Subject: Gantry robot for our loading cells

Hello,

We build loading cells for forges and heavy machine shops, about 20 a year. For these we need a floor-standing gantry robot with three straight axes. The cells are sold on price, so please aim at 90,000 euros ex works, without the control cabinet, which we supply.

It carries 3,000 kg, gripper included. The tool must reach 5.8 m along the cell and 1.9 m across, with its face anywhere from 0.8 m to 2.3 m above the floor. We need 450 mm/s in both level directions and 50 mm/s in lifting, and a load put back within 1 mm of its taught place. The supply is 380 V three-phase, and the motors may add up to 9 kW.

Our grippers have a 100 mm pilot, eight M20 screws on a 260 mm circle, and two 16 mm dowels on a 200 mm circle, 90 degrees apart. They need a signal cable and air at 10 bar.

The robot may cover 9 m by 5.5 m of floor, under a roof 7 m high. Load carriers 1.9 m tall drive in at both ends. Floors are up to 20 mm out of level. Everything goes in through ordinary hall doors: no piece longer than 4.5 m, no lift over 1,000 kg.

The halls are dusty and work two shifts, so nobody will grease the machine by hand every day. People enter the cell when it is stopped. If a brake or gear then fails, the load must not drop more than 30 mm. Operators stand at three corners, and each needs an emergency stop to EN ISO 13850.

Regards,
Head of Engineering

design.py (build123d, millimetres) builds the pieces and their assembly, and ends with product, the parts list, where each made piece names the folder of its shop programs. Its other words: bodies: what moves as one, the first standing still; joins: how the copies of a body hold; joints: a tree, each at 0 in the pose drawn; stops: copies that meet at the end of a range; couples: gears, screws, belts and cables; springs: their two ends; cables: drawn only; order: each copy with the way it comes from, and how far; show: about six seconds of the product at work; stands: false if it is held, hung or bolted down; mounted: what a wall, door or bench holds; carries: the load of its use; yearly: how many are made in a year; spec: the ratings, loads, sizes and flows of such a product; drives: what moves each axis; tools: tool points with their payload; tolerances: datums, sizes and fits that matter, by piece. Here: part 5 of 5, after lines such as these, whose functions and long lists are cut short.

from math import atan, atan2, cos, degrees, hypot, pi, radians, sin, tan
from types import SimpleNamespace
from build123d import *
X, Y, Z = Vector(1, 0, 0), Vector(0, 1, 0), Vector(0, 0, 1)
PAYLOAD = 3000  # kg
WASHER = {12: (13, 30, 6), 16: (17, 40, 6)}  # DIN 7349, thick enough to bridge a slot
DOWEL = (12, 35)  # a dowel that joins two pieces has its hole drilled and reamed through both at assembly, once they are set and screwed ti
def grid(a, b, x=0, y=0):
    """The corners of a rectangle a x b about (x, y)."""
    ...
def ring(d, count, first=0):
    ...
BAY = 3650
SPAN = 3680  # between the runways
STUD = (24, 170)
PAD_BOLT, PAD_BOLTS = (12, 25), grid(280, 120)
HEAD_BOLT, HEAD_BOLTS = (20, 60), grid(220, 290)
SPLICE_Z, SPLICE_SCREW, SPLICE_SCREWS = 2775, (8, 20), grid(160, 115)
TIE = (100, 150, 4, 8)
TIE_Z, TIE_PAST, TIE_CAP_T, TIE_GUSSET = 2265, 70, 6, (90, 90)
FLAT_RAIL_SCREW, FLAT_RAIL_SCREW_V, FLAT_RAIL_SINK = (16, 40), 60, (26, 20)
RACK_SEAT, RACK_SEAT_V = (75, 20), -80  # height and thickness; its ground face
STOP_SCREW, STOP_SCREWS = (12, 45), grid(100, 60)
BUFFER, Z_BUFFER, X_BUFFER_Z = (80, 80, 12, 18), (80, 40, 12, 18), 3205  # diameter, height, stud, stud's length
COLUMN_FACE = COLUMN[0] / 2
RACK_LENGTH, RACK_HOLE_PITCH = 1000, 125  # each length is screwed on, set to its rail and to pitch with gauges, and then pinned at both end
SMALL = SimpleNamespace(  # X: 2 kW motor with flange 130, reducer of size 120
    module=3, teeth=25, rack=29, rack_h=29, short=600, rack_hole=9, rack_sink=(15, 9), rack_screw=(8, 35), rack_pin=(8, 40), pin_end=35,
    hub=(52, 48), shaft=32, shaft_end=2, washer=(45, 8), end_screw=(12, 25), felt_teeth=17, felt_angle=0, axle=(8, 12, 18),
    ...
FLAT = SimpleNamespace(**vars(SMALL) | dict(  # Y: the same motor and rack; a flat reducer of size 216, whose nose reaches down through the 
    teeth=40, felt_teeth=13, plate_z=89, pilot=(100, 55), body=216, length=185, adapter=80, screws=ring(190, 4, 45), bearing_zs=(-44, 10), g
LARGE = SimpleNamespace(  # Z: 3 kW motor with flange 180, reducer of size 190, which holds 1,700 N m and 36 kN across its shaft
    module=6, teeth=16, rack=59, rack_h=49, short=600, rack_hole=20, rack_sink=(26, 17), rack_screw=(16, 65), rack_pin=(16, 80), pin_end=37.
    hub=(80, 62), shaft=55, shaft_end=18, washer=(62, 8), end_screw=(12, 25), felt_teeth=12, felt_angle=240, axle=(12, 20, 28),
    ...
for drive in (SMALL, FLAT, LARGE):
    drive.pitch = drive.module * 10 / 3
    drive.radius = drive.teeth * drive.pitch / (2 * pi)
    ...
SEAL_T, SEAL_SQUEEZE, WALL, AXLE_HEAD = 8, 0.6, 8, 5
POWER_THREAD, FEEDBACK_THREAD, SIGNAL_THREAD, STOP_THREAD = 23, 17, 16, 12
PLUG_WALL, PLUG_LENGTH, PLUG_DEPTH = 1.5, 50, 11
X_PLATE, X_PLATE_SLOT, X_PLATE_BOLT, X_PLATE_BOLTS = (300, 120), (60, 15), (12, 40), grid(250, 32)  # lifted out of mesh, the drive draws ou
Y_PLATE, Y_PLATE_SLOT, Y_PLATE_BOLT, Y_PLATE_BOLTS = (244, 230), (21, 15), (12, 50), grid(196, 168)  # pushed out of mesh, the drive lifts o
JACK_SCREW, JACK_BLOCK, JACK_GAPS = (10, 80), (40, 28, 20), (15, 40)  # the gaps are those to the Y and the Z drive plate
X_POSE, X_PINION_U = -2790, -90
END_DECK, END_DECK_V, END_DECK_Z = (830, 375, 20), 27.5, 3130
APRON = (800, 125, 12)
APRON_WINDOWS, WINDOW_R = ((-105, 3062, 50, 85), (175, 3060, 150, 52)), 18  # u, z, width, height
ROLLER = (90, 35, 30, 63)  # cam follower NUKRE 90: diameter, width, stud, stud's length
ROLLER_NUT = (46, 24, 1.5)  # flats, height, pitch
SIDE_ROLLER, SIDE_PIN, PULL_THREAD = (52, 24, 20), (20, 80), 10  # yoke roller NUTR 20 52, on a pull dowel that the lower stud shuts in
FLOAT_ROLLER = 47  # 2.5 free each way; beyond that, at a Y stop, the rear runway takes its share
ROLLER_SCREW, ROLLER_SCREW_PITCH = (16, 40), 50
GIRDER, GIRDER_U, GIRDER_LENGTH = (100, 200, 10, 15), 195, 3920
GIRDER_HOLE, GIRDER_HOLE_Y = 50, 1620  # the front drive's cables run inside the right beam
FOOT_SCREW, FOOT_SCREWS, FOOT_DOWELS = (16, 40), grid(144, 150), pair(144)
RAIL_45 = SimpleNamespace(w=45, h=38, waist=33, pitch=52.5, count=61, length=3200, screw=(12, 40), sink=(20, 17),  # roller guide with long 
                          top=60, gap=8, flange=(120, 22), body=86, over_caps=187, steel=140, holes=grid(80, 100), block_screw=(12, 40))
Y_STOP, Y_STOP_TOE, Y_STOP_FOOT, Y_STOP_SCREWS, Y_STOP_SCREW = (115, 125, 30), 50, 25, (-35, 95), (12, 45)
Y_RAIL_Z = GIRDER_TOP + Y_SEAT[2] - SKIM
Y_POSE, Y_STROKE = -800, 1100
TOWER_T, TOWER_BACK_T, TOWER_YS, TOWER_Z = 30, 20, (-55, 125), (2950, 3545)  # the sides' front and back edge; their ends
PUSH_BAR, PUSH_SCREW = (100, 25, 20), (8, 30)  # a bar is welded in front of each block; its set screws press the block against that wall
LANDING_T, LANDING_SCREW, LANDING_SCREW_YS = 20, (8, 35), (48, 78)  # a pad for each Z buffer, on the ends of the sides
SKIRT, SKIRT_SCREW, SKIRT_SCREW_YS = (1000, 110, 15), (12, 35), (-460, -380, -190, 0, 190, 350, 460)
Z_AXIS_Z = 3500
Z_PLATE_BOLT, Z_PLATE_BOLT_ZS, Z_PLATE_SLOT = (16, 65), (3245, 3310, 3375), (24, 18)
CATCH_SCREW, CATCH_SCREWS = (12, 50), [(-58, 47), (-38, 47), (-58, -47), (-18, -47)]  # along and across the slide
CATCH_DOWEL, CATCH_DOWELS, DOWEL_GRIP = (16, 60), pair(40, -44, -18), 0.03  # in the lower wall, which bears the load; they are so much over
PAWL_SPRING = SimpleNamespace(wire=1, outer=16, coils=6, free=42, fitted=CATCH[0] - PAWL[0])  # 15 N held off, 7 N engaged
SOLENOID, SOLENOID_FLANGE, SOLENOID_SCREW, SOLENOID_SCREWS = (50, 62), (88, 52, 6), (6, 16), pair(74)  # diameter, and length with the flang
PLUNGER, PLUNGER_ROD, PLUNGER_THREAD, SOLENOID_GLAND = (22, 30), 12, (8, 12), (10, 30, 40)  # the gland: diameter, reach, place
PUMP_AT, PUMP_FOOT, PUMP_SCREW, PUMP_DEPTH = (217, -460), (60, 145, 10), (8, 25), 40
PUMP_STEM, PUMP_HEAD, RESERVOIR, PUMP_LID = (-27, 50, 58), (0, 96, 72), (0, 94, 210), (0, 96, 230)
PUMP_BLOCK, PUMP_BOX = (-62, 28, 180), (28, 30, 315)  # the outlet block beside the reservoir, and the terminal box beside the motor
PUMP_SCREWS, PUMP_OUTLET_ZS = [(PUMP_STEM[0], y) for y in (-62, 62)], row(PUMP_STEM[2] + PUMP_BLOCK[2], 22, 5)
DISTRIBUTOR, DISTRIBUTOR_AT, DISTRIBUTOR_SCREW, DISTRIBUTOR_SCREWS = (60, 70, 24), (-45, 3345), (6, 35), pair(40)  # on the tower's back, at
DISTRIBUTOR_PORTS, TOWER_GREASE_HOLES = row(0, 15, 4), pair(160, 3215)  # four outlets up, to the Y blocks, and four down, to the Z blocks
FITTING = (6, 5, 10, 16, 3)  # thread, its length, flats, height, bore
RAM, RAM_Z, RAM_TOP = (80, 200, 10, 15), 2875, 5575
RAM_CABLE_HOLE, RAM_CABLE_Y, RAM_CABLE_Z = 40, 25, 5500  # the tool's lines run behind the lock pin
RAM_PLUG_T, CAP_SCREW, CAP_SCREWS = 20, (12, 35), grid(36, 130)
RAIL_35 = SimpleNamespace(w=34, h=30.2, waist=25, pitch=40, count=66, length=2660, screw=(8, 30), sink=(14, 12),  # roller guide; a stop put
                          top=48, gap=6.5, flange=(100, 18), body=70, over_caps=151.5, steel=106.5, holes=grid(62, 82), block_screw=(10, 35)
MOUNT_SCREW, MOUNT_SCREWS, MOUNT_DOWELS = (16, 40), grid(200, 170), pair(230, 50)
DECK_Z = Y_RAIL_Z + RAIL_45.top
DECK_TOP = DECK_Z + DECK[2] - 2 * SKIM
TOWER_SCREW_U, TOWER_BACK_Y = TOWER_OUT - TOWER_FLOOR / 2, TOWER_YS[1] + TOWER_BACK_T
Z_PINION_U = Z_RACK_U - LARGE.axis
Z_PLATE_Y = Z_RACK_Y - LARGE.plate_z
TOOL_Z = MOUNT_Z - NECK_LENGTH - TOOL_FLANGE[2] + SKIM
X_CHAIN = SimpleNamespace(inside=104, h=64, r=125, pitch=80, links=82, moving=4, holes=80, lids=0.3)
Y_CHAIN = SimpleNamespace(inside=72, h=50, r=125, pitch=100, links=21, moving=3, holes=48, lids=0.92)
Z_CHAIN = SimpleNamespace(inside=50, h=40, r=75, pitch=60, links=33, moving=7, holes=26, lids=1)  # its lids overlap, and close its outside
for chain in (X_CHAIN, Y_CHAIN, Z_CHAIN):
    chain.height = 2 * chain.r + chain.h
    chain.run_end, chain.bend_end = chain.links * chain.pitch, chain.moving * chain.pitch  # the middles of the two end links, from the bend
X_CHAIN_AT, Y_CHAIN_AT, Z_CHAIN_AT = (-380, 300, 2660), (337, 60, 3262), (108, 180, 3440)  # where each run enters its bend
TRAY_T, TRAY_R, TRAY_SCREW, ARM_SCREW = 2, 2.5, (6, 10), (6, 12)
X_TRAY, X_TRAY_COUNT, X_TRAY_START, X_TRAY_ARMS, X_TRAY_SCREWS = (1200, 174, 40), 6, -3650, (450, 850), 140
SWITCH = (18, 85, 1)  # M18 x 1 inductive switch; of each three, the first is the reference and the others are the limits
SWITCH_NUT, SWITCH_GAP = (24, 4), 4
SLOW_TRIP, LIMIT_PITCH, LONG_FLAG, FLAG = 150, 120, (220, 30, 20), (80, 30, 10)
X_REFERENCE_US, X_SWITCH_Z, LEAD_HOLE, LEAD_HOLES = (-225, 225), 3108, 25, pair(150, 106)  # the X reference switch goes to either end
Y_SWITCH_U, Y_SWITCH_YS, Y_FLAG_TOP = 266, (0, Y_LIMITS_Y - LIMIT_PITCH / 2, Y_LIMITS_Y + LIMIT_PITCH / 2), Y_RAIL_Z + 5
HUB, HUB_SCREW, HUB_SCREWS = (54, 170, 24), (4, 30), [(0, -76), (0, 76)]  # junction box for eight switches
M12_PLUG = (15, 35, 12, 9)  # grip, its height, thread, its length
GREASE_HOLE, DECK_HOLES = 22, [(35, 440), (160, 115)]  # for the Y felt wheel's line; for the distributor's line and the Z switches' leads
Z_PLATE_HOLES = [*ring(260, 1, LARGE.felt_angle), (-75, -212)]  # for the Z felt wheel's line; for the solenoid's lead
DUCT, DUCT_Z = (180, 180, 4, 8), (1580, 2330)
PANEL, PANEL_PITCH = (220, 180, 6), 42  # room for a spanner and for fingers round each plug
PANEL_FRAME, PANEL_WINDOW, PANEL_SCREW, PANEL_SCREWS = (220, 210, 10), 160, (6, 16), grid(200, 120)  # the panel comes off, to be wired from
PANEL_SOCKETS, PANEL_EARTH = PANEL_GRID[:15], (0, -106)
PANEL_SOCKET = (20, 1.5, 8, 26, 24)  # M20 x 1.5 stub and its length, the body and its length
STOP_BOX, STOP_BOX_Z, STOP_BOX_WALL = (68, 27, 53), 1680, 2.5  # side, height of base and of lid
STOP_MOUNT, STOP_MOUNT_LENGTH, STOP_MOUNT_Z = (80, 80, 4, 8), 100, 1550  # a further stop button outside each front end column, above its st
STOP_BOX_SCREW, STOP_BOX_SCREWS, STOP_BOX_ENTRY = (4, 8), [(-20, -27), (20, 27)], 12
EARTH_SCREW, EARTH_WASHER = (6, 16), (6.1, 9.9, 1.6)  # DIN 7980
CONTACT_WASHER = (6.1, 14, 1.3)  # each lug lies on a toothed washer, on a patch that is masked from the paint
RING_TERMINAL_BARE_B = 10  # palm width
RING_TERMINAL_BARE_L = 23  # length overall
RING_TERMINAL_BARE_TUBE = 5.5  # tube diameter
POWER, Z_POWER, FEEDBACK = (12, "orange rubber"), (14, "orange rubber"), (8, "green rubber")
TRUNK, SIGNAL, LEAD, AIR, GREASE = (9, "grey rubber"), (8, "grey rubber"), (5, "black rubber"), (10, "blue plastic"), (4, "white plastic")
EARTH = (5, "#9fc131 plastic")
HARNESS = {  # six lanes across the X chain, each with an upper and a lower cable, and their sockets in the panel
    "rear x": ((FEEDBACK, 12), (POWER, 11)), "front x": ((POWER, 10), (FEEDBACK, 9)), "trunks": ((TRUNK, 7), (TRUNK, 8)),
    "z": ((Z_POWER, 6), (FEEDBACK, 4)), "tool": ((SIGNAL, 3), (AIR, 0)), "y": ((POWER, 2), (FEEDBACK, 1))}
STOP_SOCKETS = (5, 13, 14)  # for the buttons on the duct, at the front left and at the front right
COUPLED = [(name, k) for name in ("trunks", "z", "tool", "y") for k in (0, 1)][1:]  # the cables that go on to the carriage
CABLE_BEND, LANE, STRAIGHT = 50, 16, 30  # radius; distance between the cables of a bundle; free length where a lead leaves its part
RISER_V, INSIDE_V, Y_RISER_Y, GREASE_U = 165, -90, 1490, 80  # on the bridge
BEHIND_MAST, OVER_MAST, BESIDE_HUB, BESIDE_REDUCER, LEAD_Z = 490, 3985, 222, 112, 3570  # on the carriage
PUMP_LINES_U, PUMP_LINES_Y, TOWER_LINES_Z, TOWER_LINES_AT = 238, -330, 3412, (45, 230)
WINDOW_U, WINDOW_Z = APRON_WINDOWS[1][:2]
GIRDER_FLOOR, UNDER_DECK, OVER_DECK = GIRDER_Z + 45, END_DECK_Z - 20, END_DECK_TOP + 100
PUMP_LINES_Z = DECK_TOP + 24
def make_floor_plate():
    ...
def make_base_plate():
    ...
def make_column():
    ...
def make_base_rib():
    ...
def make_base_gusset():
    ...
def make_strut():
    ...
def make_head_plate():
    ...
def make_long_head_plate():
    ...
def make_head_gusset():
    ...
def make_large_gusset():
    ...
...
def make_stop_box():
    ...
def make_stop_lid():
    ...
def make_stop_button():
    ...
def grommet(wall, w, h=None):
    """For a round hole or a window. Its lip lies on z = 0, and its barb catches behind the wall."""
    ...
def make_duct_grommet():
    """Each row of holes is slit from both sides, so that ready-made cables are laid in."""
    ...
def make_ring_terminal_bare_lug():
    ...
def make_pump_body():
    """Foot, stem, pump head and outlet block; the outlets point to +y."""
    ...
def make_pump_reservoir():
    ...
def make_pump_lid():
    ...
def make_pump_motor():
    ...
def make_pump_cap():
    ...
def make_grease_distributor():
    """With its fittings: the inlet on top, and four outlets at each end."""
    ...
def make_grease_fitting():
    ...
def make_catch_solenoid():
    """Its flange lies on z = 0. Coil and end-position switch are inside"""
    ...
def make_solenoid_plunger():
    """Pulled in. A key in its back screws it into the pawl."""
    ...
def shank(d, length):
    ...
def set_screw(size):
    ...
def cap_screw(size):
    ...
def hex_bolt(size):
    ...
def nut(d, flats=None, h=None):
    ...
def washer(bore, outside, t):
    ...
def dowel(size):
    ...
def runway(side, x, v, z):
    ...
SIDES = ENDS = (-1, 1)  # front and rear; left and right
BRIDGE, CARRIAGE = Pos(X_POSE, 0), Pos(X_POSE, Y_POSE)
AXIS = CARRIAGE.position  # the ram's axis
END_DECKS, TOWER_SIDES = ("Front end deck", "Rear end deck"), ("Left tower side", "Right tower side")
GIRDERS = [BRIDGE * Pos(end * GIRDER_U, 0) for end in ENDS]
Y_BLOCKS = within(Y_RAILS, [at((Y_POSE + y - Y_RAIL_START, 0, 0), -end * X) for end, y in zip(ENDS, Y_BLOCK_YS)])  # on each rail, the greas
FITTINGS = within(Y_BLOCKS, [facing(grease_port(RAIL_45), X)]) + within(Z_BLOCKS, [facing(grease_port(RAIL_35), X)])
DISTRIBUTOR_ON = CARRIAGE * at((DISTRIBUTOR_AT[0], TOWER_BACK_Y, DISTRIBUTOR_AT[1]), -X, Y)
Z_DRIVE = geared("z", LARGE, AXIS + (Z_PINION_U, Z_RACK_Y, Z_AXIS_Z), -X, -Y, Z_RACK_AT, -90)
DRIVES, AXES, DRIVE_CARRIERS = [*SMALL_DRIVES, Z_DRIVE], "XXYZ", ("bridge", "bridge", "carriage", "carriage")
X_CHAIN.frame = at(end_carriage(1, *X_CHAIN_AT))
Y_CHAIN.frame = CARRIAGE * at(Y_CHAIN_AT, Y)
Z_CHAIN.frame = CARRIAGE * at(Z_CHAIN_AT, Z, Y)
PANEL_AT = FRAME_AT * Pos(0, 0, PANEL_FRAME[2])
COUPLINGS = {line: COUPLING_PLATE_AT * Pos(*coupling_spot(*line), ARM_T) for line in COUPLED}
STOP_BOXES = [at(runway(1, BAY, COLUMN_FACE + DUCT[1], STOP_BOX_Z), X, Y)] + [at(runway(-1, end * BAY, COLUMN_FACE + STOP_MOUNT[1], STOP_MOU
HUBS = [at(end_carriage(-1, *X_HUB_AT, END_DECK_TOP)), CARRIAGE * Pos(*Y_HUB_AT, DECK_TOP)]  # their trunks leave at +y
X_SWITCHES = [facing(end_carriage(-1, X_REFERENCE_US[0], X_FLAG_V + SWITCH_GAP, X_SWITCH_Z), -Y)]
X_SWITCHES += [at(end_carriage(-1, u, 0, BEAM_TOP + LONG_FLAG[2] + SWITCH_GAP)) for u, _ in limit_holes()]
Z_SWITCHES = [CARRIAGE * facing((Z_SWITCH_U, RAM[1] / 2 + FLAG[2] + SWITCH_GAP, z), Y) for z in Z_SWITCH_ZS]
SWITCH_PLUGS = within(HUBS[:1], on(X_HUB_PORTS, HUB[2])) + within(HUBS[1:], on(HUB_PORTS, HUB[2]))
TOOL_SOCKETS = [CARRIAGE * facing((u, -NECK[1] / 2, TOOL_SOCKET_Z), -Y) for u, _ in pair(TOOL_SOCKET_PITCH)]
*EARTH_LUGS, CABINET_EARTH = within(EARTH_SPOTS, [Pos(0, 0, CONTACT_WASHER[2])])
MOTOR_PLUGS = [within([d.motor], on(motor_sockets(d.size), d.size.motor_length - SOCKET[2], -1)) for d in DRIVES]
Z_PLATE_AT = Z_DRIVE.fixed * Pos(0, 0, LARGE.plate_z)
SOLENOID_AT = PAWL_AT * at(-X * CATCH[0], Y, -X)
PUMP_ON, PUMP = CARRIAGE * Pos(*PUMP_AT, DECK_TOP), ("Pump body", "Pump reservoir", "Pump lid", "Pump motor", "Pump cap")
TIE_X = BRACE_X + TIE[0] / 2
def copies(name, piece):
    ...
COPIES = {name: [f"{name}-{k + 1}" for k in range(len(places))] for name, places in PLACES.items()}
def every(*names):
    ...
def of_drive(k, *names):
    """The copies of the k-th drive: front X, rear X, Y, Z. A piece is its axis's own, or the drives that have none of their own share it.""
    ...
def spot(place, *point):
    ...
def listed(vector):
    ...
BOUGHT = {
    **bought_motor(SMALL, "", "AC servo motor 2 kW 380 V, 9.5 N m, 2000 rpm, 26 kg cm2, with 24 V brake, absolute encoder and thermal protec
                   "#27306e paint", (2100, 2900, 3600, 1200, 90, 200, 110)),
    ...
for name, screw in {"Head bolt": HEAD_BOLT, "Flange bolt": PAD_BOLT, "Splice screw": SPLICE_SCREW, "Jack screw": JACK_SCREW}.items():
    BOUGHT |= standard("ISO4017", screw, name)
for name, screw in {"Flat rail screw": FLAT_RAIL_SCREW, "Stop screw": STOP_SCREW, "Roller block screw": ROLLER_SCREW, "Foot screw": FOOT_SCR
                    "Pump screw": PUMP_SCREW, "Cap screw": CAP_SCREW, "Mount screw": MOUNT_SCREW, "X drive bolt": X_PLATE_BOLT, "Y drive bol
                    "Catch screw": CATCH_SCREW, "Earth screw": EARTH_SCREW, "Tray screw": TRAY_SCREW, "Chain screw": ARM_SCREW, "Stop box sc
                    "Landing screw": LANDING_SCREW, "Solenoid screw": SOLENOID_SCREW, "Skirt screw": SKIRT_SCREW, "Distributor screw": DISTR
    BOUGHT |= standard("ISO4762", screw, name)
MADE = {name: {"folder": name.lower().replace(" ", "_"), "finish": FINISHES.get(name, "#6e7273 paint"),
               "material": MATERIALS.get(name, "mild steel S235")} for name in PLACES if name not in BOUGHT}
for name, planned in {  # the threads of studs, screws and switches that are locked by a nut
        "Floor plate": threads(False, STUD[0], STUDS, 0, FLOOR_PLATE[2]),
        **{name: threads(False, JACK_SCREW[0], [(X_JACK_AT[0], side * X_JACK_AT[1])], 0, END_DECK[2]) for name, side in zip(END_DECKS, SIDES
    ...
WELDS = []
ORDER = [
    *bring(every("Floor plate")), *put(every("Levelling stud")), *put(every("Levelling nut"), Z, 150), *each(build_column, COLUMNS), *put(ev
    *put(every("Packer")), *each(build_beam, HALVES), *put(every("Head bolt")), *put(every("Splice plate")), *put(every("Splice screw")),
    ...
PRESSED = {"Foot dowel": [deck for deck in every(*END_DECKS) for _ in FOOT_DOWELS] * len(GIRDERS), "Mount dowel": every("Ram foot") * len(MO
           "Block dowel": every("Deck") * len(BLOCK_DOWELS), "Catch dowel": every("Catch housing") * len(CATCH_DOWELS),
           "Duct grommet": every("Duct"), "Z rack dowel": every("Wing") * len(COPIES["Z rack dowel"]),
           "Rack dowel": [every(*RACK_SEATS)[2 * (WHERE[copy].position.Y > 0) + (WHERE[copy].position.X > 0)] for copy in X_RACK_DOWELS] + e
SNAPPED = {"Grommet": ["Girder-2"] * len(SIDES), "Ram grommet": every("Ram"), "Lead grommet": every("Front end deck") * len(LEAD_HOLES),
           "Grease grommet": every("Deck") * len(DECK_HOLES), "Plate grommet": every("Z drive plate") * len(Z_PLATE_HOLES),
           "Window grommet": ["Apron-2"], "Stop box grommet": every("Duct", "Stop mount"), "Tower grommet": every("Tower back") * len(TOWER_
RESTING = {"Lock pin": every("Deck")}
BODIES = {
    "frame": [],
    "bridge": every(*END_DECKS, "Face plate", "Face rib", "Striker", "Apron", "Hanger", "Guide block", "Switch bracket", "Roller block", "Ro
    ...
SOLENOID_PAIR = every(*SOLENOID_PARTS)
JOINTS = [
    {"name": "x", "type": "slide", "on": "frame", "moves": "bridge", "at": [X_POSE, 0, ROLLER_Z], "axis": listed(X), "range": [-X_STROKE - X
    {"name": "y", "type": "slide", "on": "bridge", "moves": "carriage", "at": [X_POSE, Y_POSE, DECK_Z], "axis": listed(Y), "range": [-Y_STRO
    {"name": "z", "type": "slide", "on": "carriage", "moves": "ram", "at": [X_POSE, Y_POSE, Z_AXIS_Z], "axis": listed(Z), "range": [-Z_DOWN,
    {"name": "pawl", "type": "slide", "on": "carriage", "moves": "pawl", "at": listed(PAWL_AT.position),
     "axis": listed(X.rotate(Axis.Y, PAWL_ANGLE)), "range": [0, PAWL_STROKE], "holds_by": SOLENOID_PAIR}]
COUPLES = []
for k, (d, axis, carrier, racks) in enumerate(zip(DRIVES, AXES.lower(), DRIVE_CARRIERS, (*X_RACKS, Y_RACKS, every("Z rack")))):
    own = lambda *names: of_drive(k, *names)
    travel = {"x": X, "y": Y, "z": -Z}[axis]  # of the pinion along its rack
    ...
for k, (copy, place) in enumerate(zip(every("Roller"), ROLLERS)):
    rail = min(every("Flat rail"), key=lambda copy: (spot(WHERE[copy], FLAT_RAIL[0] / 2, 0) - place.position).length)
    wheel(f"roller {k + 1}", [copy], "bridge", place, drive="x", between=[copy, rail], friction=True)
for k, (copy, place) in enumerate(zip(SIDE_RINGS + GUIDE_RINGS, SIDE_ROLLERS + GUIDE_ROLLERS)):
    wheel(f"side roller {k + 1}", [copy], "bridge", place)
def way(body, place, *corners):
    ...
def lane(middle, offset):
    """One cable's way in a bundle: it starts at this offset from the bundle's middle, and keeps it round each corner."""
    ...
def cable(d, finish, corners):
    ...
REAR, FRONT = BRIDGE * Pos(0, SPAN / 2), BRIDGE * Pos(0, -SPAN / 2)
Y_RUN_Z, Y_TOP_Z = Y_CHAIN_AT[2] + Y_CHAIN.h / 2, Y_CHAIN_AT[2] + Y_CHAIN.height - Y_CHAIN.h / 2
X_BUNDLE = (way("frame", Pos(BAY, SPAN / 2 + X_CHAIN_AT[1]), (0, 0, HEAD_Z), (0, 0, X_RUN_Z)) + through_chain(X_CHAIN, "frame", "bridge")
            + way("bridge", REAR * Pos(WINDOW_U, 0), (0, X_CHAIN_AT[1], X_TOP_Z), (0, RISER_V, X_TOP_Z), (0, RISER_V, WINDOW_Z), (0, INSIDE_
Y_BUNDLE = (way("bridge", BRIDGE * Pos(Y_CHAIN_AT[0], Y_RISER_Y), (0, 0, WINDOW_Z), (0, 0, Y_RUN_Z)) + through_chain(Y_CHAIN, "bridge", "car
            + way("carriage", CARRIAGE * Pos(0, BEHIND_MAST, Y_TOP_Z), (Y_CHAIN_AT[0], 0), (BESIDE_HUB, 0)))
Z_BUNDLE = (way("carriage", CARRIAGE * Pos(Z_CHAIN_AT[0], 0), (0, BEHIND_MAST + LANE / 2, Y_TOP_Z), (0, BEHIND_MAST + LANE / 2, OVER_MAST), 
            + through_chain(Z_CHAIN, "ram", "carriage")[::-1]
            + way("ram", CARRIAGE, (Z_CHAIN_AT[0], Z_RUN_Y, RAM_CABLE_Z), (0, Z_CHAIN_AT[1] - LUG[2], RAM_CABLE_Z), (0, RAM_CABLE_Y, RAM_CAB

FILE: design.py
def up_the_duct(socket, z):
    return way("frame", PANEL_AT * Pos(*PANEL_SOCKETS[socket]), (0, 0, PANEL[2] - PANEL_SOCKET[2]), (0, 0, PANEL_AT.position.Z - z))


def lines(name):
    """The two cables of a lane: each one's kind, its layer, its way up the duct and through the X chain, and its way from the coupling plate through the Y chain."""
    across = list(HARNESS).index(name) - (len(HARNESS) - 1) / 2
    for k, ((kind, socket), layer) in enumerate(zip(HARNESS[name], (1, -1))):
        to_bridge, to_carriage = up_the_duct(socket, DUCT_Z[1] + CABLE_BEND) + lane(X_BUNDLE, Vector(layer / 2, across) * LANE), []
        if (name, k) in COUPLED:
            coupling, (_, (_, into_tray), *onward) = COUPLINGS[name, k], lane(Y_BUNDLE, Vector(across - 1, -layer / 2) * LANE)
            below, above = (z - coupling.position.Z for z in (to_bridge[-1][1].Z, into_tray.Z))
            mouth = 1.5 * PANEL_SOCKET[4] if kind is AIR else PANEL_SOCKET[4] - PLUG_DEPTH + PLUG_LENGTH
            to_bridge += way("bridge", coupling, (0, 0, below), (0, 0, -PANEL_SOCKET[2]))
            to_carriage = way("bridge", coupling, (0, 0, mouth), (0, 0, above)) + [("bridge", into_tray - Y * CABLE_BEND)] + onward
        yield kind, layer, to_bridge, to_carriage


def to_front(aside, y, z_in, z_out):
    """Along the inside of the right bridge beam."""
    return way("bridge", GIRDERS[1], (aside, y, z_in), (aside, y, GIRDER_FLOOR), (aside, -y, GIRDER_FLOOR), (aside, -y, z_out))


def into_plug(k, kind, before):
    return way(DRIVE_CARRIERS[k], MOTOR_PLUGS[k][kind is not FEEDBACK], (0, 0, PLUG_LENGTH + before), (0, 0, PLUG_LENGTH))


def into_hub(body, k, before):
    return way(body, HUBS[k], (0, HUB[1] / 2 + before, HUB[2] / 2), (0, HUB[1] / 2, HUB[2] / 2))


def motor_cables():
    for k, name in enumerate(("front x", "rear x")):
        for kind, layer, to_bridge, _ in lines(name):
            plug = into_plug(k, kind, 2 * CABLE_BEND + STRAIGHT)
            x, z = to_bridge[-1][1].X, plug[0][1].Z
            cross = way("bridge", Pos(), (x, GIRDER_HOLE_Y, z)) if k else to_front((layer * POWER[0] - LANE) / 2, GIRDER_HOLE_Y, z, z)
            yield cable(*kind, to_bridge + cross + plug)
    for kind, _, to_bridge, to_carriage in lines("y"):
        plug = into_plug(2, kind, CABLE_BEND)
        (_, y, z), (x, _, over_flange) = to_carriage[-1][1], plug[0][1]
        yield cable(*kind, to_bridge)
        yield cable(*kind, to_carriage[:-1] + way("carriage", Pos(), (x, y, z), (x, y, over_flange)) + plug)
    for kind, _, to_bridge, to_carriage in lines("z"):
        front, z = Z_PLATE_Y - LARGE.plate_t, to_carriage[-1][1].Z
        beside = way("carriage", CARRIAGE, (BESIDE_HUB, front - CABLE_BEND, z), (BESIDE_REDUCER, front - 3 * CABLE_BEND, z))
        yield cable(*kind, to_bridge)
        yield cable(*kind, to_carriage + beside + into_plug(3, kind, CABLE_BEND))


def tool_lines():
    for (kind, layer, to_bridge, to_carriage), outlet in zip(lines("tool"), TOOL_SOCKETS):
        (body, start), *to_ram = lane(Z_BUNDLE, X * layer * LANE / 2)
        yield cable(*kind, to_bridge)
        yield cable(*kind, to_carriage[:-1] + [(body, start + Z * layer * LANE / 2)] + to_ram + way("ram", outlet, (0, 0, -PANEL_SOCKET[2] - LANE), (0, 0, -PANEL_SOCKET[2])))


def trunks():
    (kind, _, to_bridge, _), (_, _, second, to_carriage) = lines("trunks")
    yield cable(*kind, to_bridge + to_front(POWER[0], GIRDER_HOLE_Y, WINDOW_Z, END_DECK_Z - STRAIGHT) + into_hub("bridge", 0, 4 * STRAIGHT))
    under_z_cables = way("carriage", CARRIAGE, (PUMP_LINES_U, BEHIND_MAST - 1.5 * LANE, PUMP_LINES_Z + TRUNK[0]))
    yield cable(*kind, second)
    yield cable(*kind, to_carriage[:-1] + under_z_cables + into_hub("carriage", 1, CABLE_BEND))


def lead(body, place, corners, port):
    """Ends in a plug of a junction box, from above."""
    top, start = spot(SWITCH_PLUGS[port], 0, 0, M12_PLUG[1]), way(body, place, *corners)
    return cable(*LEAD, start + [(body, Vector(top.X, top.Y, start[-1][1].Z)), (body, top)])


def behind_tower(k, end, z):
    """The k-th of four lines that go down through the deck from this height, and round the tower to something on its back."""
    (u, y), (drop_u, drop_y), behind = DECK_HOLES[1], TOWER_LINES_AT, TOWER_BACK_Y + 2 * LEAD[0]
    under_deck = [(*corner, TOWER_LINES_Z) for corner in ((u, y), (u, behind), (drop_u, behind), (drop_u, drop_y))]
    corners = lane(way("carriage", CARRIAGE, (u, y, z), *under_deck, (drop_u, drop_y, end.position.Z)), Vector(grid(LEAD[0] + 1, LEAD[0] + 1)[k]))
    return corners + way("carriage", end, (0, 0, corners[-1][1].Y - end.position.Y), (0, 0, 0))


def through_z_plate(k, z):
    """From behind its k-th grommet, along its front to the right, and up beside the reducer to this height."""
    (x, y), out, aside = Z_PLATE_HOLES[k], LARGE.plate_t + STRAIGHT + (1 - k) * 2 * LEAD[0], BESIDE_REDUCER - Z_PINION_U
    return way("carriage", Z_PLATE_AT, (x, y, (LARGE.rack - LARGE.plate_z) / 2), (x, y, out), (aside, y, out), (aside, z - Z_AXIS_Z, out))


def from_pump(k, z=None):
    """Out of its k-th outlet; given a height, on to the deck's right edge."""
    corners = way("carriage", PUMP_ON * Pos(PUMP_BLOCK[0], PUMP_DEPTH / 2 + FITTING[3], PUMP_OUTLET_ZS[k]), (0, 0), (0, STRAIGHT))
    return corners + (way("carriage", CARRIAGE, (PUMP_LINES_U, PUMP_LINES_Y, z)) if z else [])


def stop_leads():
    """Those of the front buttons are clipped to column and tie; the left one goes on in the X tray, beside the chain."""
    into_box = lambda box, depth: way("frame", box, (0, 0, -depth), (0, 0, STOP_BOX[1] - 5))
    yield cable(*LEAD, up_the_duct(STOP_SOCKETS[0], STOP_BOX_Z) + into_box(STOP_BOXES[0], STRAIGHT))
    on_column, on_tie, z = COLUMN_FACE + LEAD[0], BAY + TIE_X + TIE[0] / 2 - LEAD[0], TIE_Z + TIE[1] / 2 + LEAD[0]
    in_tray = [runway(1, end * BAY - CABLE_BEND * (end < 0), X_CHAIN_AT[1] + X_TRAY[1] / 2 - 2 * LEAD[0], X_CHAIN_AT[2] + 2 * LEAD[0]) for end in (1, -1)]
    for end, socket, box in zip(ENDS, STOP_SOCKETS[1:], STOP_BOXES[1:]):
        along_tie = [runway(1, end * on_tie, on_column, z), runway(-1, end * on_tie, on_column, z), runway(-1, end * BAY, on_column, z)]
        over = [*in_tray, runway(1, -BAY - CABLE_BEND, on_column, z)] if end < 0 else []
        yield cable(*LEAD, up_the_duct(socket, DUCT_Z[1] + CABLE_BEND) + way("frame", Pos(), *over, *along_tie) + into_box(box, STOP_MOUNT[1] - 2 * LEAD[0]))


def leads():
    step, free = LEAD[0] + 1, X_SWITCH_Z - spot(X_SWITCHES[-1], 0, 0, SWITCH[1]).Z
    for port, (switch, aside) in enumerate(zip(X_SWITCHES, (1, -1, 0))):
        hole_u, hole_v = LEAD_HOLES[not aside]
        out = -hole_v - aside * step / 2
        start = [spot(FRONT.inverse() * switch, 0, 0, SWITCH[1] + z) for z in (0, free)]
        yield lead("bridge", FRONT, [*start, (hole_u, out, X_SWITCH_Z), (hole_u, out, OVER_DECK + aside * step)], port)
    catch_port, pump_port, *ports = range(len(X_SWITCHES), len(SWITCH_PLUGS))
    for k, (port, switch) in enumerate(zip(ports[::2], Z_SWITCHES)):
        corners = [corner for _, corner in behind_tower(k, switch * Pos(0, 0, SWITCH[1]), LEAD_Z + (len(Z_SWITCHES) - k) * step)]
        yield lead("carriage", Pos(), corners[::-1], port)
    for port, y in zip(ports[1::2], Y_SWITCH_YS):
        yield lead("carriage", CARRIAGE, [(Y_SWITCH_U, y, z) for z in (Y_FLAG_TOP + SWITCH_GAP + SWITCH[1], LEAD_Z)], port)
    _, reach, z = SOLENOID_GLAND
    out_of_gland = way("carriage", SOLENOID_AT, (-reach, 0, z), (-reach - STRAIGHT / 2, 0, z))
    yield lead("carriage", Pos(), [corner for _, corner in out_of_gland + through_z_plate(1, LEAD_Z)], catch_port)
    u, _, top = PUMP_BOX
    y, z = PUMP_DEPTH / 2, (PUMP_LID[2] + top) / 2
    yield lead("carriage", PUMP_ON, [(u, y, z), (u, y + CABLE_BEND, z), (u, y + CABLE_BEND, LEAD_Z - step - DECK_TOP)], pump_port)


def earth_wires():
    """From link to link, in the middle of each chain's bundle. Each end has a screw of its own."""
    reach, z = RING_TERMINAL_BARE_L - RING_TERMINAL_BARE_B / 2, RING_TERMINAL_BARE_TUBE / 2
    lug = lambda body, k, free: way(body, EARTH_LUGS[k], (reach, 0, z), (reach + free, 0, z))
    across = lambda k, point: (EARTH_LUGS[k].inverse() * Pos(point)).position.X - reach  # from the lug's end until abreast of this point
    under_bridge = lug("bridge", 1, across(1, X_BUNDLE[-1][1]))[::-1]
    turn = under_bridge[0][1]
    yield cable(*EARTH, lug("frame", 0, STRAIGHT) + X_BUNDLE[1:-1] + way("bridge", Pos(), (turn.X, turn.Y, WINDOW_Z)) + under_bridge)
    past_screws = way("carriage", CARRIAGE, (BESIDE_HUB - CABLE_BEND, BEHIND_MAST, Y_TOP_Z))
    yield cable(*EARTH, lug("bridge", 2, across(2, Y_BUNDLE[0][1])) + Y_BUNDLE[1:-1] + past_screws + lug("carriage", 3, 2 * STRAIGHT)[::-1])
    yield cable(*EARTH, lug("carriage", 4, across(4, Z_BUNDLE[0][1])) + Z_BUNDLE[1:-4] + lug("ram", 5, across(5, Z_BUNDLE[0][1]))[::-1])
    for k in (6, 8):  # from the duct's column to its beam, and over that runway's seam
        yield cable(*EARTH, lug("frame", k, STRAIGHT + LEAD[0] * (k == 6)) + lug("frame", k + 1, STRAIGHT + LEAD[0] * (k == 6))[::-1])


def grease_lines():
    """From the pump to the four felt wheels' axles: the heads of the small ones, the collar of the large one. Those of X go back through the Y chain."""
    head = lambda body, k: way(body, DRIVES[k].axle, (0, 0, -AXLE_HEAD - STRAIGHT), (0, 0, -AXLE_HEAD))
    for k, side in enumerate(SIDES):
        chain = lane(Y_BUNDLE, Vector(-1.5 * LANE, -(LANE + side * (GREASE[0] + 2)) / 2))[-2:0:-1]
        turn, drop = chain[0][1] - AXIS, chain[-1][1]
        start = from_pump(2 + k, turn.Z) + way("carriage", CARRIAGE, (PUMP_LINES_U, turn.Y, turn.Z)) + chain + way("bridge", Pos(), (drop.X, drop.Y, UNDER_DECK))
        cross = to_front(0, GIRDER_HOLE_Y - LANE, UNDER_DECK, UNDER_DECK) if side < 0 else []
        outward = way("bridge", BRIDGE * Pos(GREASE_U, 0, UNDER_DECK), (0, side * (GIRDER_HOLE_Y - 2 * LANE)), (0, side * (SPAN / 2 + RACK_SEAT_V + AXLE_HEAD + STRAIGHT)))
        yield cable(*GREASE, start + cross + outward + head("bridge", k))
    down = [(*DECK_HOLES[0], z) for z in (PUMP_LINES_Z, Y_RAIL_Z - AXLE_HEAD - STRAIGHT)]
    yield cable(*GREASE, from_pump(0, PUMP_LINES_Z) + way("carriage", CARRIAGE, (PUMP_LINES_U, DECK_HOLES[0][1], PUMP_LINES_Z), *down) + head("carriage", 2))
    collar = way("carriage", Z_DRIVE.axle, (*ring(LARGE.axle[2] - 4, 1, LARGE.felt_angle)[0], (LARGE.rack + LARGE.plate_z) / 2))
    yield cable(*GREASE, from_pump(4) + through_z_plate(0, LEAD_Z)[::-1] + collar)

def guide_grease_lines():
    """From the pump to the distributor, and from there to the eight guide blocks."""
    (_, length, h), step = DISTRIBUTOR, GREASE[0] + 1
    behind, feed = TOWER_BACK_Y + h / 2, behind_tower(3, DISTRIBUTOR_ON * Pos(0, 0, h + FITTING[3]), PUMP_LINES_Z + step)
    turn = feed[0][1] - AXIS
    yield cable(*GREASE, from_pump(1, turn.Z) + way("carriage", CARRIAGE, (PUMP_LINES_U, turn.Y, turn.Z)) + feed)
    for k, fitting in enumerate(FITTINGS):
        to_z, right, second = k >= len(Y_BLOCKS), k // 2 % 2, k % 2
        port = spot(DISTRIBUTOR_ON, -DISTRIBUTOR_PORTS[2 * right + (second == right)], ENDS[not to_z] * (length / 2 + FITTING[3]), h / 2) - AXIS
        end = spot(fitting, 0, 0, FITTING[3]) - AXIS
        if to_z:
            hole_u, z = TOWER_GREASE_HOLES[right]
            z += ENDS[second] * step / 2
            slant = STRAIGHT * (second and not right)  # the line from the outlet nearest to its hole runs down to it aslant
            corners = [(port.X, behind, z + slant), (hole_u, behind, z), (hole_u, RAM[1] / 2 + FLAG[2], z), (end.X, end.Y + STRAIGHT, z), (end.X, end.Y, z)]
        else:
            z = end.Z + second * step
            corners = [(port.X, behind, z), (end.X, behind, z), (end.X, end.Y - ENDS[second] * STRAIGHT, end.Z)]
        yield cable(*GREASE, way("carriage", CARRIAGE, port, *corners, end))


if __name__ == "__main__":
    assembly = Compound(children=[
        *copies("Floor plate", make_floor_plate()),  # Floor plate
        *copies("Levelling stud", shank(*STUD)),  # Levelling stud
        *copies("Levelling nut", nut(STUD[0])),  # Levelling nut
        *copies("Base nut", nut(STUD[0])),  # Base nut
        *copies("Base plate", make_base_plate()),  # Base plate
        *copies("Column", make_column()),  # Column
        *copies("Base rib", make_base_rib()),  # Base rib
        *copies("Base gusset", make_base_gusset()),  # Base gusset
        *copies("Strut", make_strut()),  # Strut
        *copies("Head plate", make_head_plate()),  # Head plate
        *copies("Long head plate", make_long_head_plate()),  # Long head plate
        *copies("Head gusset", make_head_gusset()),  # Head gusset
        *copies("Large gusset", make_large_gusset()),  # Large gusset
        *copies("Column pad", make_column_pad()),  # Column pad
        *copies("Packer", make_packer()),  # Packer
        *copies("Head bolt", hex_bolt(HEAD_BOLT)),  # Head bolt
        *copies("Runway beam", make_runway_beam()),  # Runway beam
        *copies("Beam cap", make_beam_cap()),  # Beam cap
        *copies("Diaphragm", make_diaphragm()),  # Diaphragm
        *copies("Beam pad", make_beam_pad()),  # Beam pad
        *copies("Beam rib", make_beam_rib()),  # Beam rib
        *copies("Knee pad", make_knee_pad()),  # Knee pad
        *copies("Rail seat", make_rail_seat()),  # Rail seat
        *copies("Rail shoulder", make_rail_shoulder()),  # Rail shoulder
        *copies("Front left rack seat", make_front_left_rack_seat()),  # Front left rack seat
        *copies("Front right rack seat", make_front_right_rack_seat()),  # Front right rack seat
        *copies("Rear left rack seat", make_rear_left_rack_seat()),  # Rear left rack seat
        *copies("Rear right rack seat", make_rear_right_rack_seat()),  # Rear right rack seat
        *copies("X flag", make_x_flag()),  # X flag
        *copies("Long flag", make_long_flag()),  # Long flag
        *copies("Splice plate", make_splice_plate()),  # Splice plate
        *copies("Flat rail", make_flat_rail()),  # Flat rail
        *copies("Flat rail screw", cap_screw(FLAT_RAIL_SCREW)),  # Flat rail screw
        *copies("Stop pad", make_stop_pad()),  # Stop pad
        *copies("Stop foot", make_stop_foot()),  # Stop foot
        *copies("Stop post", make_stop_post()),  # Stop post
        *copies("Stop gusset", make_stop_gusset()),  # Stop gusset
        *copies("Stop screw", cap_screw(STOP_SCREW)),  # Stop screw
        *copies("X buffer", buffer(BUFFER)),  # X buffer
        *copies("Brace", make_brace()),  # Brace
        *copies("Flange", make_flange()),  # Flange
        *copies("Knee flange", make_knee_flange()),  # Knee flange
        *copies("Tie", make_tie()),  # Tie
        *copies("Tie cap", make_tie_cap()),  # Tie cap
        *copies("Tie gusset", make_tie_gusset()),  # Tie gusset
        *copies("Front end deck", make_front_end_deck()),  # Front end deck
        *copies("Rear end deck", make_rear_end_deck()),  # Rear end deck
        *copies("Face plate", make_face_plate()),  # Face plate
        *copies("Face rib", make_face_rib()),  # Face rib
        *copies("Striker", make_striker()),  # Striker
        *copies("Apron", make_apron()),  # Apron
        *copies("Hanger", make_hanger()),  # Hanger
        *copies("Guide block", make_guide_block()),  # Guide block
        *copies("Guide stud", make_guide_stud()),  # Guide stud
        *copies("Guide roller", side_roller(SIDE_ROLLER[0])),  # Guide roller
        *copies("Float guide stud", make_guide_stud()),  # Float guide stud
        *copies("Float guide roller", side_roller(FLOAT_ROLLER)),  # Float guide roller
        *copies("Switch bracket", make_switch_bracket()),  # Switch bracket
        *copies("Roller block", make_roller_block()),  # Roller block
        *copies("Roller stud", make_roller_stud()),  # Roller stud
        *copies("Roller", make_roller()),  # Roller
        *copies("Roller nut", nut(ROLLER[2], *ROLLER_NUT[:2])),  # Roller nut
        *copies("Side roller hub", make_side_roller_hub()),  # Side roller hub
        *copies("Side roller", side_roller(SIDE_ROLLER[0])),  # Side roller
        *copies("Float roller hub", make_side_roller_hub()),  # Float roller hub
        *copies("Float roller", side_roller(FLOAT_ROLLER)),  # Float roller
        *copies("Side roller pin", make_side_roller_pin()),  # Side roller pin
        *copies("Roller block screw", cap_screw(ROLLER_SCREW)),  # Roller block screw
        *copies("Girder", make_girder()),  # Girder
        *copies("Girder foot", make_girder_foot()),  # Girder foot
        *copies("Foot screw", cap_screw(FOOT_SCREW)),  # Foot screw
        *copies("Foot dowel", dowel(DOWEL)),  # Foot dowel
        *copies("Left Y seat", make_left_y_seat()),  # Left Y seat
        *copies("Right Y seat", make_right_y_seat()),  # Right Y seat
        *copies("Y rail", profile_rail(RAIL_45)),  # Y rail
        *copies("Y rail screw", cap_screw(RAIL_45.screw)),  # Y rail screw
        *copies("Y stop", make_y_stop()),  # Y stop
        *copies("Y stop screw", cap_screw(Y_STOP_SCREW)),  # Y stop screw
        *copies("Buffer pad", make_buffer_pad()),  # Buffer pad
        *copies("Y buffer", buffer(BUFFER)),  # Y buffer
        *copies("Z buffer", buffer(Z_BUFFER)),  # Z buffer
        *copies("Cap buffer", buffer(BUFFER)),  # Cap buffer
        *copies("Flag", make_flag()),  # Flag
        *copies("Y block", guide_block(RAIL_45)),  # Y block
        *copies("Y block screw", cap_screw(RAIL_45.block_screw)),  # Y block screw
        *copies("Deck", make_deck()),  # Deck
        *copies("Block dowel", dowel(DOWEL)),  # Block dowel
        *copies("Left tower side", make_left_tower_side()),  # Left tower side
        *copies("Right tower side", make_right_tower_side()),  # Right tower side
        *copies("Tower back", make_tower_back()),  # Tower back
        *copies("Landing pad", make_landing_pad()),  # Landing pad
        *copies("Landing screw", cap_screw(LANDING_SCREW)),  # Landing screw
        *copies("Lock pin", make_lock_pin()),  # Lock pin
        *copies("Skirt", make_skirt()),  # Skirt
        *copies("Skirt screw", cap_screw(SKIRT_SCREW)),  # Skirt screw
        *copies("Jack block", make_jack_block()),  # Jack block
        *copies("Z block", guide_block(RAIL_35)),  # Z block
        *copies("Z block screw", cap_screw(RAIL_35.block_screw)),  # Z block screw
        *copies("Push bar", make_push_bar()),  # Push bar
        *copies("Push screw, thread lock", set_screw(PUSH_SCREW)),  # Push screw, thread lock
        *copies("Grease fitting", make_grease_fitting()),  # Grease fitting
        *copies("Grease distributor", make_grease_distributor()),  # Grease distributor
        *copies("Distributor screw", cap_screw(DISTRIBUTOR_SCREW)),  # Distributor screw
        *copies("Pump body", make_pump_body()),  # Pump body
        *copies("Pump reservoir", make_pump_reservoir()),  # Pump reservoir
        *copies("Pump lid", make_pump_lid()),  # Pump lid
        *copies("Pump motor", make_pump_motor()),  # Pump motor
        *copies("Pump cap", make_pump_cap()),  # Pump cap
        *copies("Pump screw", cap_screw(PUMP_SCREW)),  # Pump screw
        *copies("Ram", make_ram()),  # Ram
        *copies("Z seat", make_z_seat()),  # Z seat
        *copies("Z shoulder", make_z_shoulder()),  # Z shoulder
        *copies("Wing", make_wing()),  # Wing
        *copies("Stiffener", make_stiffener()),  # Stiffener
        *copies("Prop block", make_prop_block()),  # Prop block
        *copies("Ram plug", make_ram_plug()),  # Ram plug
        *copies("Ram cap", make_ram_cap()),  # Ram cap
        *copies("Cap screw", cap_screw(CAP_SCREW)),  # Cap screw
        *copies("Ram foot", make_ram_foot()),  # Ram foot
        *copies("Z rail", profile_rail(RAIL_35)),  # Z rail
        *copies("Z rail screw", cap_screw(RAIL_35.screw)),  # Z rail screw
        *copies("Mount plate", make_mount_plate()),  # Mount plate
        *copies("Neck", make_neck()),  # Neck
        *copies("Mount gusset", make_mount_gusset()),  # Mount gusset
        *copies("Tool gusset", make_tool_gusset()),  # Tool gusset
        *copies("Tool flange", make_tool_flange()),  # Tool flange
        *copies("Mount screw", cap_screw(MOUNT_SCREW)),  # Mount screw
        *copies("Mount dowel", dowel(DOWEL)),  # Mount dowel
        *copies("Rack", rack(SMALL, RACK_LENGTH)),  # Rack
        *copies("Short rack", rack(SMALL, SMALL.short)),  # Short rack
        *copies("Rack screw", cap_screw(SMALL.rack_screw)),  # Rack screw
        *copies("Rack dowel", dowel(SMALL.rack_pin)),  # Rack dowel
        *copies("Z rack", rack(LARGE, RACK_LENGTH)),  # Z rack
        *copies("Short Z rack", rack(LARGE, LARGE.short)),  # Short Z rack
        *copies("Z rack screw", cap_screw(LARGE.rack_screw)),  # Z rack screw
        *copies("Z rack dowel", dowel(LARGE.rack_pin)),  # Z rack dowel
        *copies("X drive plate", make_x_drive_plate()),  # X drive plate
        *copies("Y drive plate", make_y_drive_plate()),  # Y drive plate
        *copies("Drive washer", washer(*WASHER[X_PLATE_BOLT[0]])),  # Drive washer
        *copies("X drive bolt", cap_screw(X_PLATE_BOLT)),  # X drive bolt
        *copies("Y drive bolt", cap_screw(Y_PLATE_BOLT)),  # Y drive bolt
        *copies("Key", make_key()),  # Key
        *copies("Z drive plate", make_z_drive_plate()),  # Z drive plate
        *copies("Z drive washer", washer(*WASHER[Z_PLATE_BOLT[0]])),  # Z drive washer
        *copies("Z drive bolt", cap_screw(Z_PLATE_BOLT)),  # Z drive bolt
        *copies("Catch housing", make_catch_housing()),  # Catch housing
        *copies("Catch pawl", make_catch_pawl()),  # Catch pawl
        *copies("Pawl spring", make_pawl_spring()),  # Pawl spring
        *copies("Catch solenoid", make_catch_solenoid()),  # Catch solenoid
        *copies("Solenoid plunger", make_solenoid_plunger()),  # Solenoid plunger
        *copies("Solenoid screw", cap_screw(SOLENOID_SCREW)),  # Solenoid screw
        *copies("Catch screw", cap_screw(CATCH_SCREW)),  # Catch screw
        *copies("Catch dowel", dowel((CATCH_DOWEL[0] + DOWEL_GRIP, CATCH_DOWEL[1]))),  # Catch dowel
        *copies("Pinion", pinion(SMALL)),  # Pinion
        *copies("Pinion washer", make_pinion_washer()),  # Pinion washer
        *copies("Pinion screw", cap_screw(SMALL.end_screw)),  # Pinion screw
        *copies("Felt wheel", felt_wheel(SMALL)),  # Felt wheel
        *copies("Felt axle", felt_axle(SMALL)),  # Felt axle
        *copies("Reducer case", reducer_case(SMALL)),  # Reducer case
        *copies("Output seal", shaft_seal(SMALL)),  # Output seal
        *copies("Output bearing", bearing(*SMALL.bearing)),  # Output bearing
        *copies("Reducer output", reducer_output(SMALL)),  # Reducer output
        *copies("Input bearing", bearing(*SMALL.input_bearing)),  # Input bearing
        *copies("Reducer input", reducer_input(SMALL)),  # Reducer input
        *copies("Reducer screw", cap_screw(SMALL.screw)),  # Reducer screw
        *copies("Motor case", motor_case(SMALL)),  # Motor case
        *copies("Motor front bearing", bearing(*SMALL.front_bearing)),  # Motor front bearing
        *copies("Stator", motor_stator(SMALL)),  # Stator
        *copies("Brake", motor_brake(SMALL)),  # Brake
        *copies("Motor rear bearing", bearing(*SMALL.rear_bearing)),  # Motor rear bearing
        *copies("Encoder", make_encoder()),  # Encoder
        *copies("Rotor", motor_rotor(SMALL)),  # Rotor
        *copies("Motor screw", cap_screw(SMALL.motor_screw)),  # Motor screw
        *copies("Y pinion", pinion(FLAT)),  # Y pinion
        *copies("Y felt wheel", felt_wheel(FLAT)),  # Y felt wheel
        *copies("Y felt axle", felt_axle(FLAT)),  # Y felt axle
        *copies("Y reducer case", make_y_reducer_case()),  # Y reducer case
        *copies("Y ring gear", make_y_ring_gear()),  # Y ring gear
        *copies("Y motor flange", make_y_motor_flange()),  # Y motor flange
        *copies("Y output seal", shaft_seal(FLAT)),  # Y output seal
        *copies("Y output bearing", bearing(*FLAT.bearing)),  # Y output bearing
        *copies("Y reducer output", reducer_output(FLAT)),  # Y reducer output
        *copies("Y input bearing", bearing(*FLAT.input_bearing)),  # Y input bearing
        *copies("Y reducer input", reducer_input(FLAT)),  # Y reducer input
        *copies("Z pinion", pinion(LARGE)),  # Z pinion
        *copies("Z pinion washer", make_z_pinion_washer()),  # Z pinion washer
        *copies("Z pinion screw", cap_screw(LARGE.end_screw)),  # Z pinion screw
        *copies("Z felt wheel", felt_wheel(LARGE)),  # Z felt wheel
        *copies("Z felt axle", felt_axle(LARGE)),  # Z felt axle
        *copies("Z reducer case", reducer_case(LARGE)),  # Z reducer case
        *copies("Z output seal", shaft_seal(LARGE)),  # Z output seal
        *copies("Z output bearing", bearing(*LARGE.bearing)),  # Z output bearing
        *copies("Z reducer output", reducer_output(LARGE)),  # Z reducer output
        *copies("Z input bearing", bearing(*LARGE.input_bearing)),  # Z input bearing
        *copies("Z reducer input", reducer_input(LARGE)),  # Z reducer input
        *copies("Z reducer screw", cap_screw(LARGE.screw)),  # Z reducer screw
        *copies("Z motor case", motor_case(LARGE)),  # Z motor case
        *copies("Z motor front bearing", bearing(*LARGE.front_bearing)),  # Z motor front bearing
        *copies("Z stator", motor_stator(LARGE)),  # Z stator
        *copies("Z brake", motor_brake(LARGE)),  # Z brake
        *copies("Z motor rear bearing", bearing(*LARGE.rear_bearing)),  # Z motor rear bearing
        *copies("Z encoder", make_encoder()),  # Z encoder
        *copies("Z rotor", motor_rotor(LARGE)),  # Z rotor
        *copies("Z motor screw", cap_screw(LARGE.motor_screw)),  # Z motor screw
        *copies("Motor plug", cable_plug(POWER_THREAD)),  # Motor plug
        *copies("Feedback plug", cable_plug(FEEDBACK_THREAD)),  # Feedback plug
        *copies("Signal plug", cable_plug(SIGNAL_THREAD)),  # Signal plug
        *copies("Jack screw", hex_bolt(JACK_SCREW)),  # Jack screw
        *copies("Jack nut", nut(JACK_SCREW[0])),  # Jack nut
        *copies("X tray", make_x_tray()),  # X tray
        *copies("X tray arm", make_x_tray_arm()),  # X tray arm
        *copies("Y tray", make_y_tray()),  # Y tray
        *copies("Y tray arm", make_y_tray_arm()),  # Y tray arm
        *copies("Tray screw", cap_screw(TRAY_SCREW)),  # Tray screw
        *copies("X chain run", chain_run(X_CHAIN)),  # X chain run
        *copies("X chain bend", chain_bend(X_CHAIN)),  # X chain bend
        *copies("Y chain run", chain_run(Y_CHAIN)),  # Y chain run
        *copies("Y chain bend", chain_bend(Y_CHAIN)),  # Y chain bend
        *copies("Z chain run", chain_run(Z_CHAIN)),  # Z chain run
        *copies("Z chain bend", chain_bend(Z_CHAIN)),  # Z chain bend
        *copies("X chain arm", make_x_chain_arm()),  # X chain arm
        *copies("Y chain arm", make_y_chain_arm()),  # Y chain arm
        *copies("Mast", make_mast()),  # Mast
        *copies("Chain lug", make_chain_lug()),  # Chain lug
        *copies("Chain screw", cap_screw(ARM_SCREW)),  # Chain screw
        *copies("Duct", make_duct()),  # Duct
        *copies("Duct grommet", make_duct_grommet()),  # Duct grommet
        *copies("Grommet", grommet(GIRDER[2], GIRDER_HOLE)),  # Grommet
        *copies("Ram grommet", grommet(RAM[2], RAM_CABLE_HOLE)),  # Ram grommet
        *copies("Grease grommet", grommet(DECK_TOP - DECK_Z, GREASE_HOLE)),  # Grease grommet
        *copies("Plate grommet", grommet(LARGE.plate_t, GREASE_HOLE)),  # Plate grommet
        *copies("Window grommet", grommet(APRON[2], *APRON_WINDOWS[1][2:])),  # Window grommet
        *copies("Lead grommet", grommet(END_DECK[2], LEAD_HOLE)),  # Lead grommet
        *copies("Tower grommet", grommet(TOWER_BACK_T, GREASE_HOLE)),  # Tower grommet
        *copies("Stop box grommet", grommet(STOP_BOX_WALL + DUCT[2], STOP_BOX_ENTRY)),  # Stop box grommet
        *copies("Panel frame", make_panel_frame()),  # Panel frame
        *copies("Socket panel", make_socket_panel()),  # Socket panel
        *copies("Panel screw", cap_screw(PANEL_SCREW)),  # Panel screw
        *copies("Coupling plate", make_coupling_plate()),  # Coupling plate
        *copies("Panel socket", panel_socket(POWER_THREAD)),  # Panel socket
        *copies("Feedback socket", panel_socket(FEEDBACK_THREAD)),  # Feedback socket
        *copies("Signal socket", panel_socket(SIGNAL_THREAD)),  # Signal socket
        *copies("Stop socket", panel_socket(STOP_THREAD)),  # Stop socket
        *copies("Power coupling", panel_socket(POWER_THREAD)),  # Power coupling
        *copies("Feedback coupling", panel_socket(FEEDBACK_THREAD)),  # Feedback coupling
        *copies("Signal coupling", panel_socket(SIGNAL_THREAD)),  # Signal coupling
        *copies("Air coupling", make_air_coupling()),  # Air coupling
        *copies("Stop mount", make_stop_mount()),  # Stop mount
        *copies("Stop box", make_stop_box()),  # Stop box
        *copies("Stop lid", make_stop_lid()),  # Stop lid
        *copies("Stop button", make_stop_button()),  # Stop button
        *copies("Stop box screw", cap_screw(STOP_BOX_SCREW)),  # Stop box screw
        *copies("Junction box", make_junction_box()),  # Junction box
        *copies("Junction box screw", cap_screw(HUB_SCREW)),  # Junction box screw
        *copies("Switch", make_switch()),  # Switch
        *copies("Switch nut", nut(SWITCH[0], *SWITCH_NUT)),  # Switch nut
        *copies("Switch plug", make_switch_plug()),  # Switch plug
        *copies("Contact washer", washer(*CONTACT_WASHER)),  # Contact washer
        *copies("Earth lug", make_ring_terminal_bare_lug()),  # Earth lug
        *copies("Earth washer", washer(*EARTH_WASHER)),  # Earth washer
        *copies("Earth screw", cap_screw(EARTH_SCREW)),  # Earth screw
        *copies("Splice screw", hex_bolt(SPLICE_SCREW)),  # Splice screw
        *copies("Flange bolt", hex_bolt(PAD_BOLT)),  # Flange bolt
    ])

product = {
    "name": "Three-axis gantry robot, 3,000 kg",
    "yearly": 20,
    "pieces": MADE | BOUGHT,
    "bodies": BODIES,
    # The welds are MAG fillets; the dowels are m6 in reamed holes.
    "joins": WELDS + [[copy, seat, kind] for kind, held in (("press", PRESSED), ("snap", SNAPPED), ("rests", RESTING)) for name, seats in held.items() for copy, seat in zip(COPIES[name], seats)],
    "joints": JOINTS,
    "couples": COUPLES,
    "springs": [{"copy": "Pawl spring-1", "from": ["pawl", listed(spot(SOLENOID_AT, 0, 0, -PAWL_SPRING.fitted))], "to": ["carriage", listed(SOLENOID_AT.position)]}],
    "tolerances": {"together": [["Catch housing", "Z drive plate"], ["Mount plate", "Ram foot"], *[["Girder foot", deck] for deck in END_DECKS]]},
    "stops": [{"joint": joint["name"], "at": end, "between": between} for joint, pairs in zip(JOINTS, (
        (["X buffer-1", "Striker-1"], ["X buffer-2", "Striker-2"]), (["Y buffer-1", "Buffer pad-5"], ["Y buffer-2", "Buffer pad-6"]),
        (["Cap buffer-1", "Landing pad-3"], ["Z buffer-1", "Landing pad-1"]), (SOLENOID_PAIR, SOLENOID_PAIR))) for end, between in zip(joint["range"], pairs)],
    # Two motors drive X, one on each runway: the front one is named, with the forces of both
    "drives": [{"joint": joint, "by": of_drive(k, "Motor case", "Rotor"), "rated": round(count * size.force), "peak": round(count * size.force * size.peak), "speed": round(size.speed), "brake": True}
               for joint, k, size, count in (("x", 0, SMALL, 2), ("y", 2, FLAT, 1), ("z", 3, LARGE, 1))],
    "tools": [{"on": "Tool flange-1", "at": [X_POSE, Y_POSE, TOOL_Z], "payload_kg": PAYLOAD}],
    "carries": [{"on": ["Tool flange-1"], "newtons": round(PAYLOAD * 9.81)}],

    # Supply rails, all from the cabinet, which stands apart; each reaches the robot at a socket of the panel on the rear right column.
    #   380 V three-phase, behind the cabinet's isolator and 25 A breaker: four servo drives with a common braking resistor.
    #   Earth, 6 mm2: from the cabinet to the panel frame's earth screw, and by green-yellow wires on to both halves of the rear runway, to bridge, carriage and ram;
    #     the trays by their screws, each motor by its cable's earth core.
    #   24 V, 10 A, from the cabinet's supply with a buffer for 2 s, each branch fused at 4 A: brakes (3 x 0.8 A and 1.5 A), the catch's solenoid (1.3 A), pump (0.8 A), switches (0.2 A), tool (2 A).
    #   5 V, 0.2 A, from each servo drive: its encoder.    Air, 10 bar: the tool.
    # Front X, rear X and Y motor: drives 1 to 3, 6 A and 15 A at peak, by orange cables 4 x 1.5 mm2, with 2 x 1 mm2 from the drive's brake output; M23.
    # Z motor: drive 4, 9 A and 15 A at peak, by an orange cable 4 x 2.5 mm2, with 2 x 1 mm2 from the drive's brake output; M23.
    # Encoders: their drives' feedback inputs, by green cables of four shielded pairs, which carry the windings' thermistors too; M17.
    # X limit and reference switches: controller inputs 1 to 3, by black leads, the bridge's junction box and its grey trunk (5 cores); M16.
    # Y and Z switches: inputs 4 to 9; the solenoid's end-position switch: input 10; pump and solenoid: outputs 1 and 2;
    #   by black leads, the carriage's junction box and its grey trunk (12 cores); M16.
    # Tool: inputs 12 to 15 and outputs 3 to 6, by the grey cable (10 cores; M16) and the blue hose in the Z chain.
    # Three stop buttons, each on a lead of its own (M12): both channels of the safety relay, in series with its inputs for the cell's guard door, light curtain and pendant.
    #   It brakes all four drives at once, and 0.5 s later drops the motor brakes and takes the torque off X and Y; Z loses its torque 1.5 s after the stop (stop category 1).
    #   The solenoid has a delayed contact of its own: the pawl falls 1 s after the stop, on a standing rack, and is to hold the ram within one pitch if brake
    #   or gearing give way. At a loss of power Z's drive drops its brake at once, and a phase relay lets the pawl fall 0.3 s later.
    #   Z starts by lifting 2 mm, and travels only when the solenoid's switch reads that the pawl is off.
    "cables": [*motor_cables(), *tool_lines(), *trunks(), *stop_leads(), *leads(), *earth_wires(), *grease_lines(), *guide_grease_lines()],
    "order": ORDER,
    "show": [{"move": {"z": -1500}, "seconds": 0.9}, {"move": {"z": 0}, "seconds": 0.9}, {"move": {"x": 5400, "y": 1600}, "seconds": 1.6},
             {"move": {"z": -1500}, "seconds": 0.9}, {"move": {"z": 0}, "seconds": 0.8}, {"move": {"x": 0, "y": 0}, "seconds": 1.4}],
    "stands": False,
    "mounted": every("Floor plate"),
    "spec": {"grams": 5600000, "volts": 380, "watts": 9000},
}
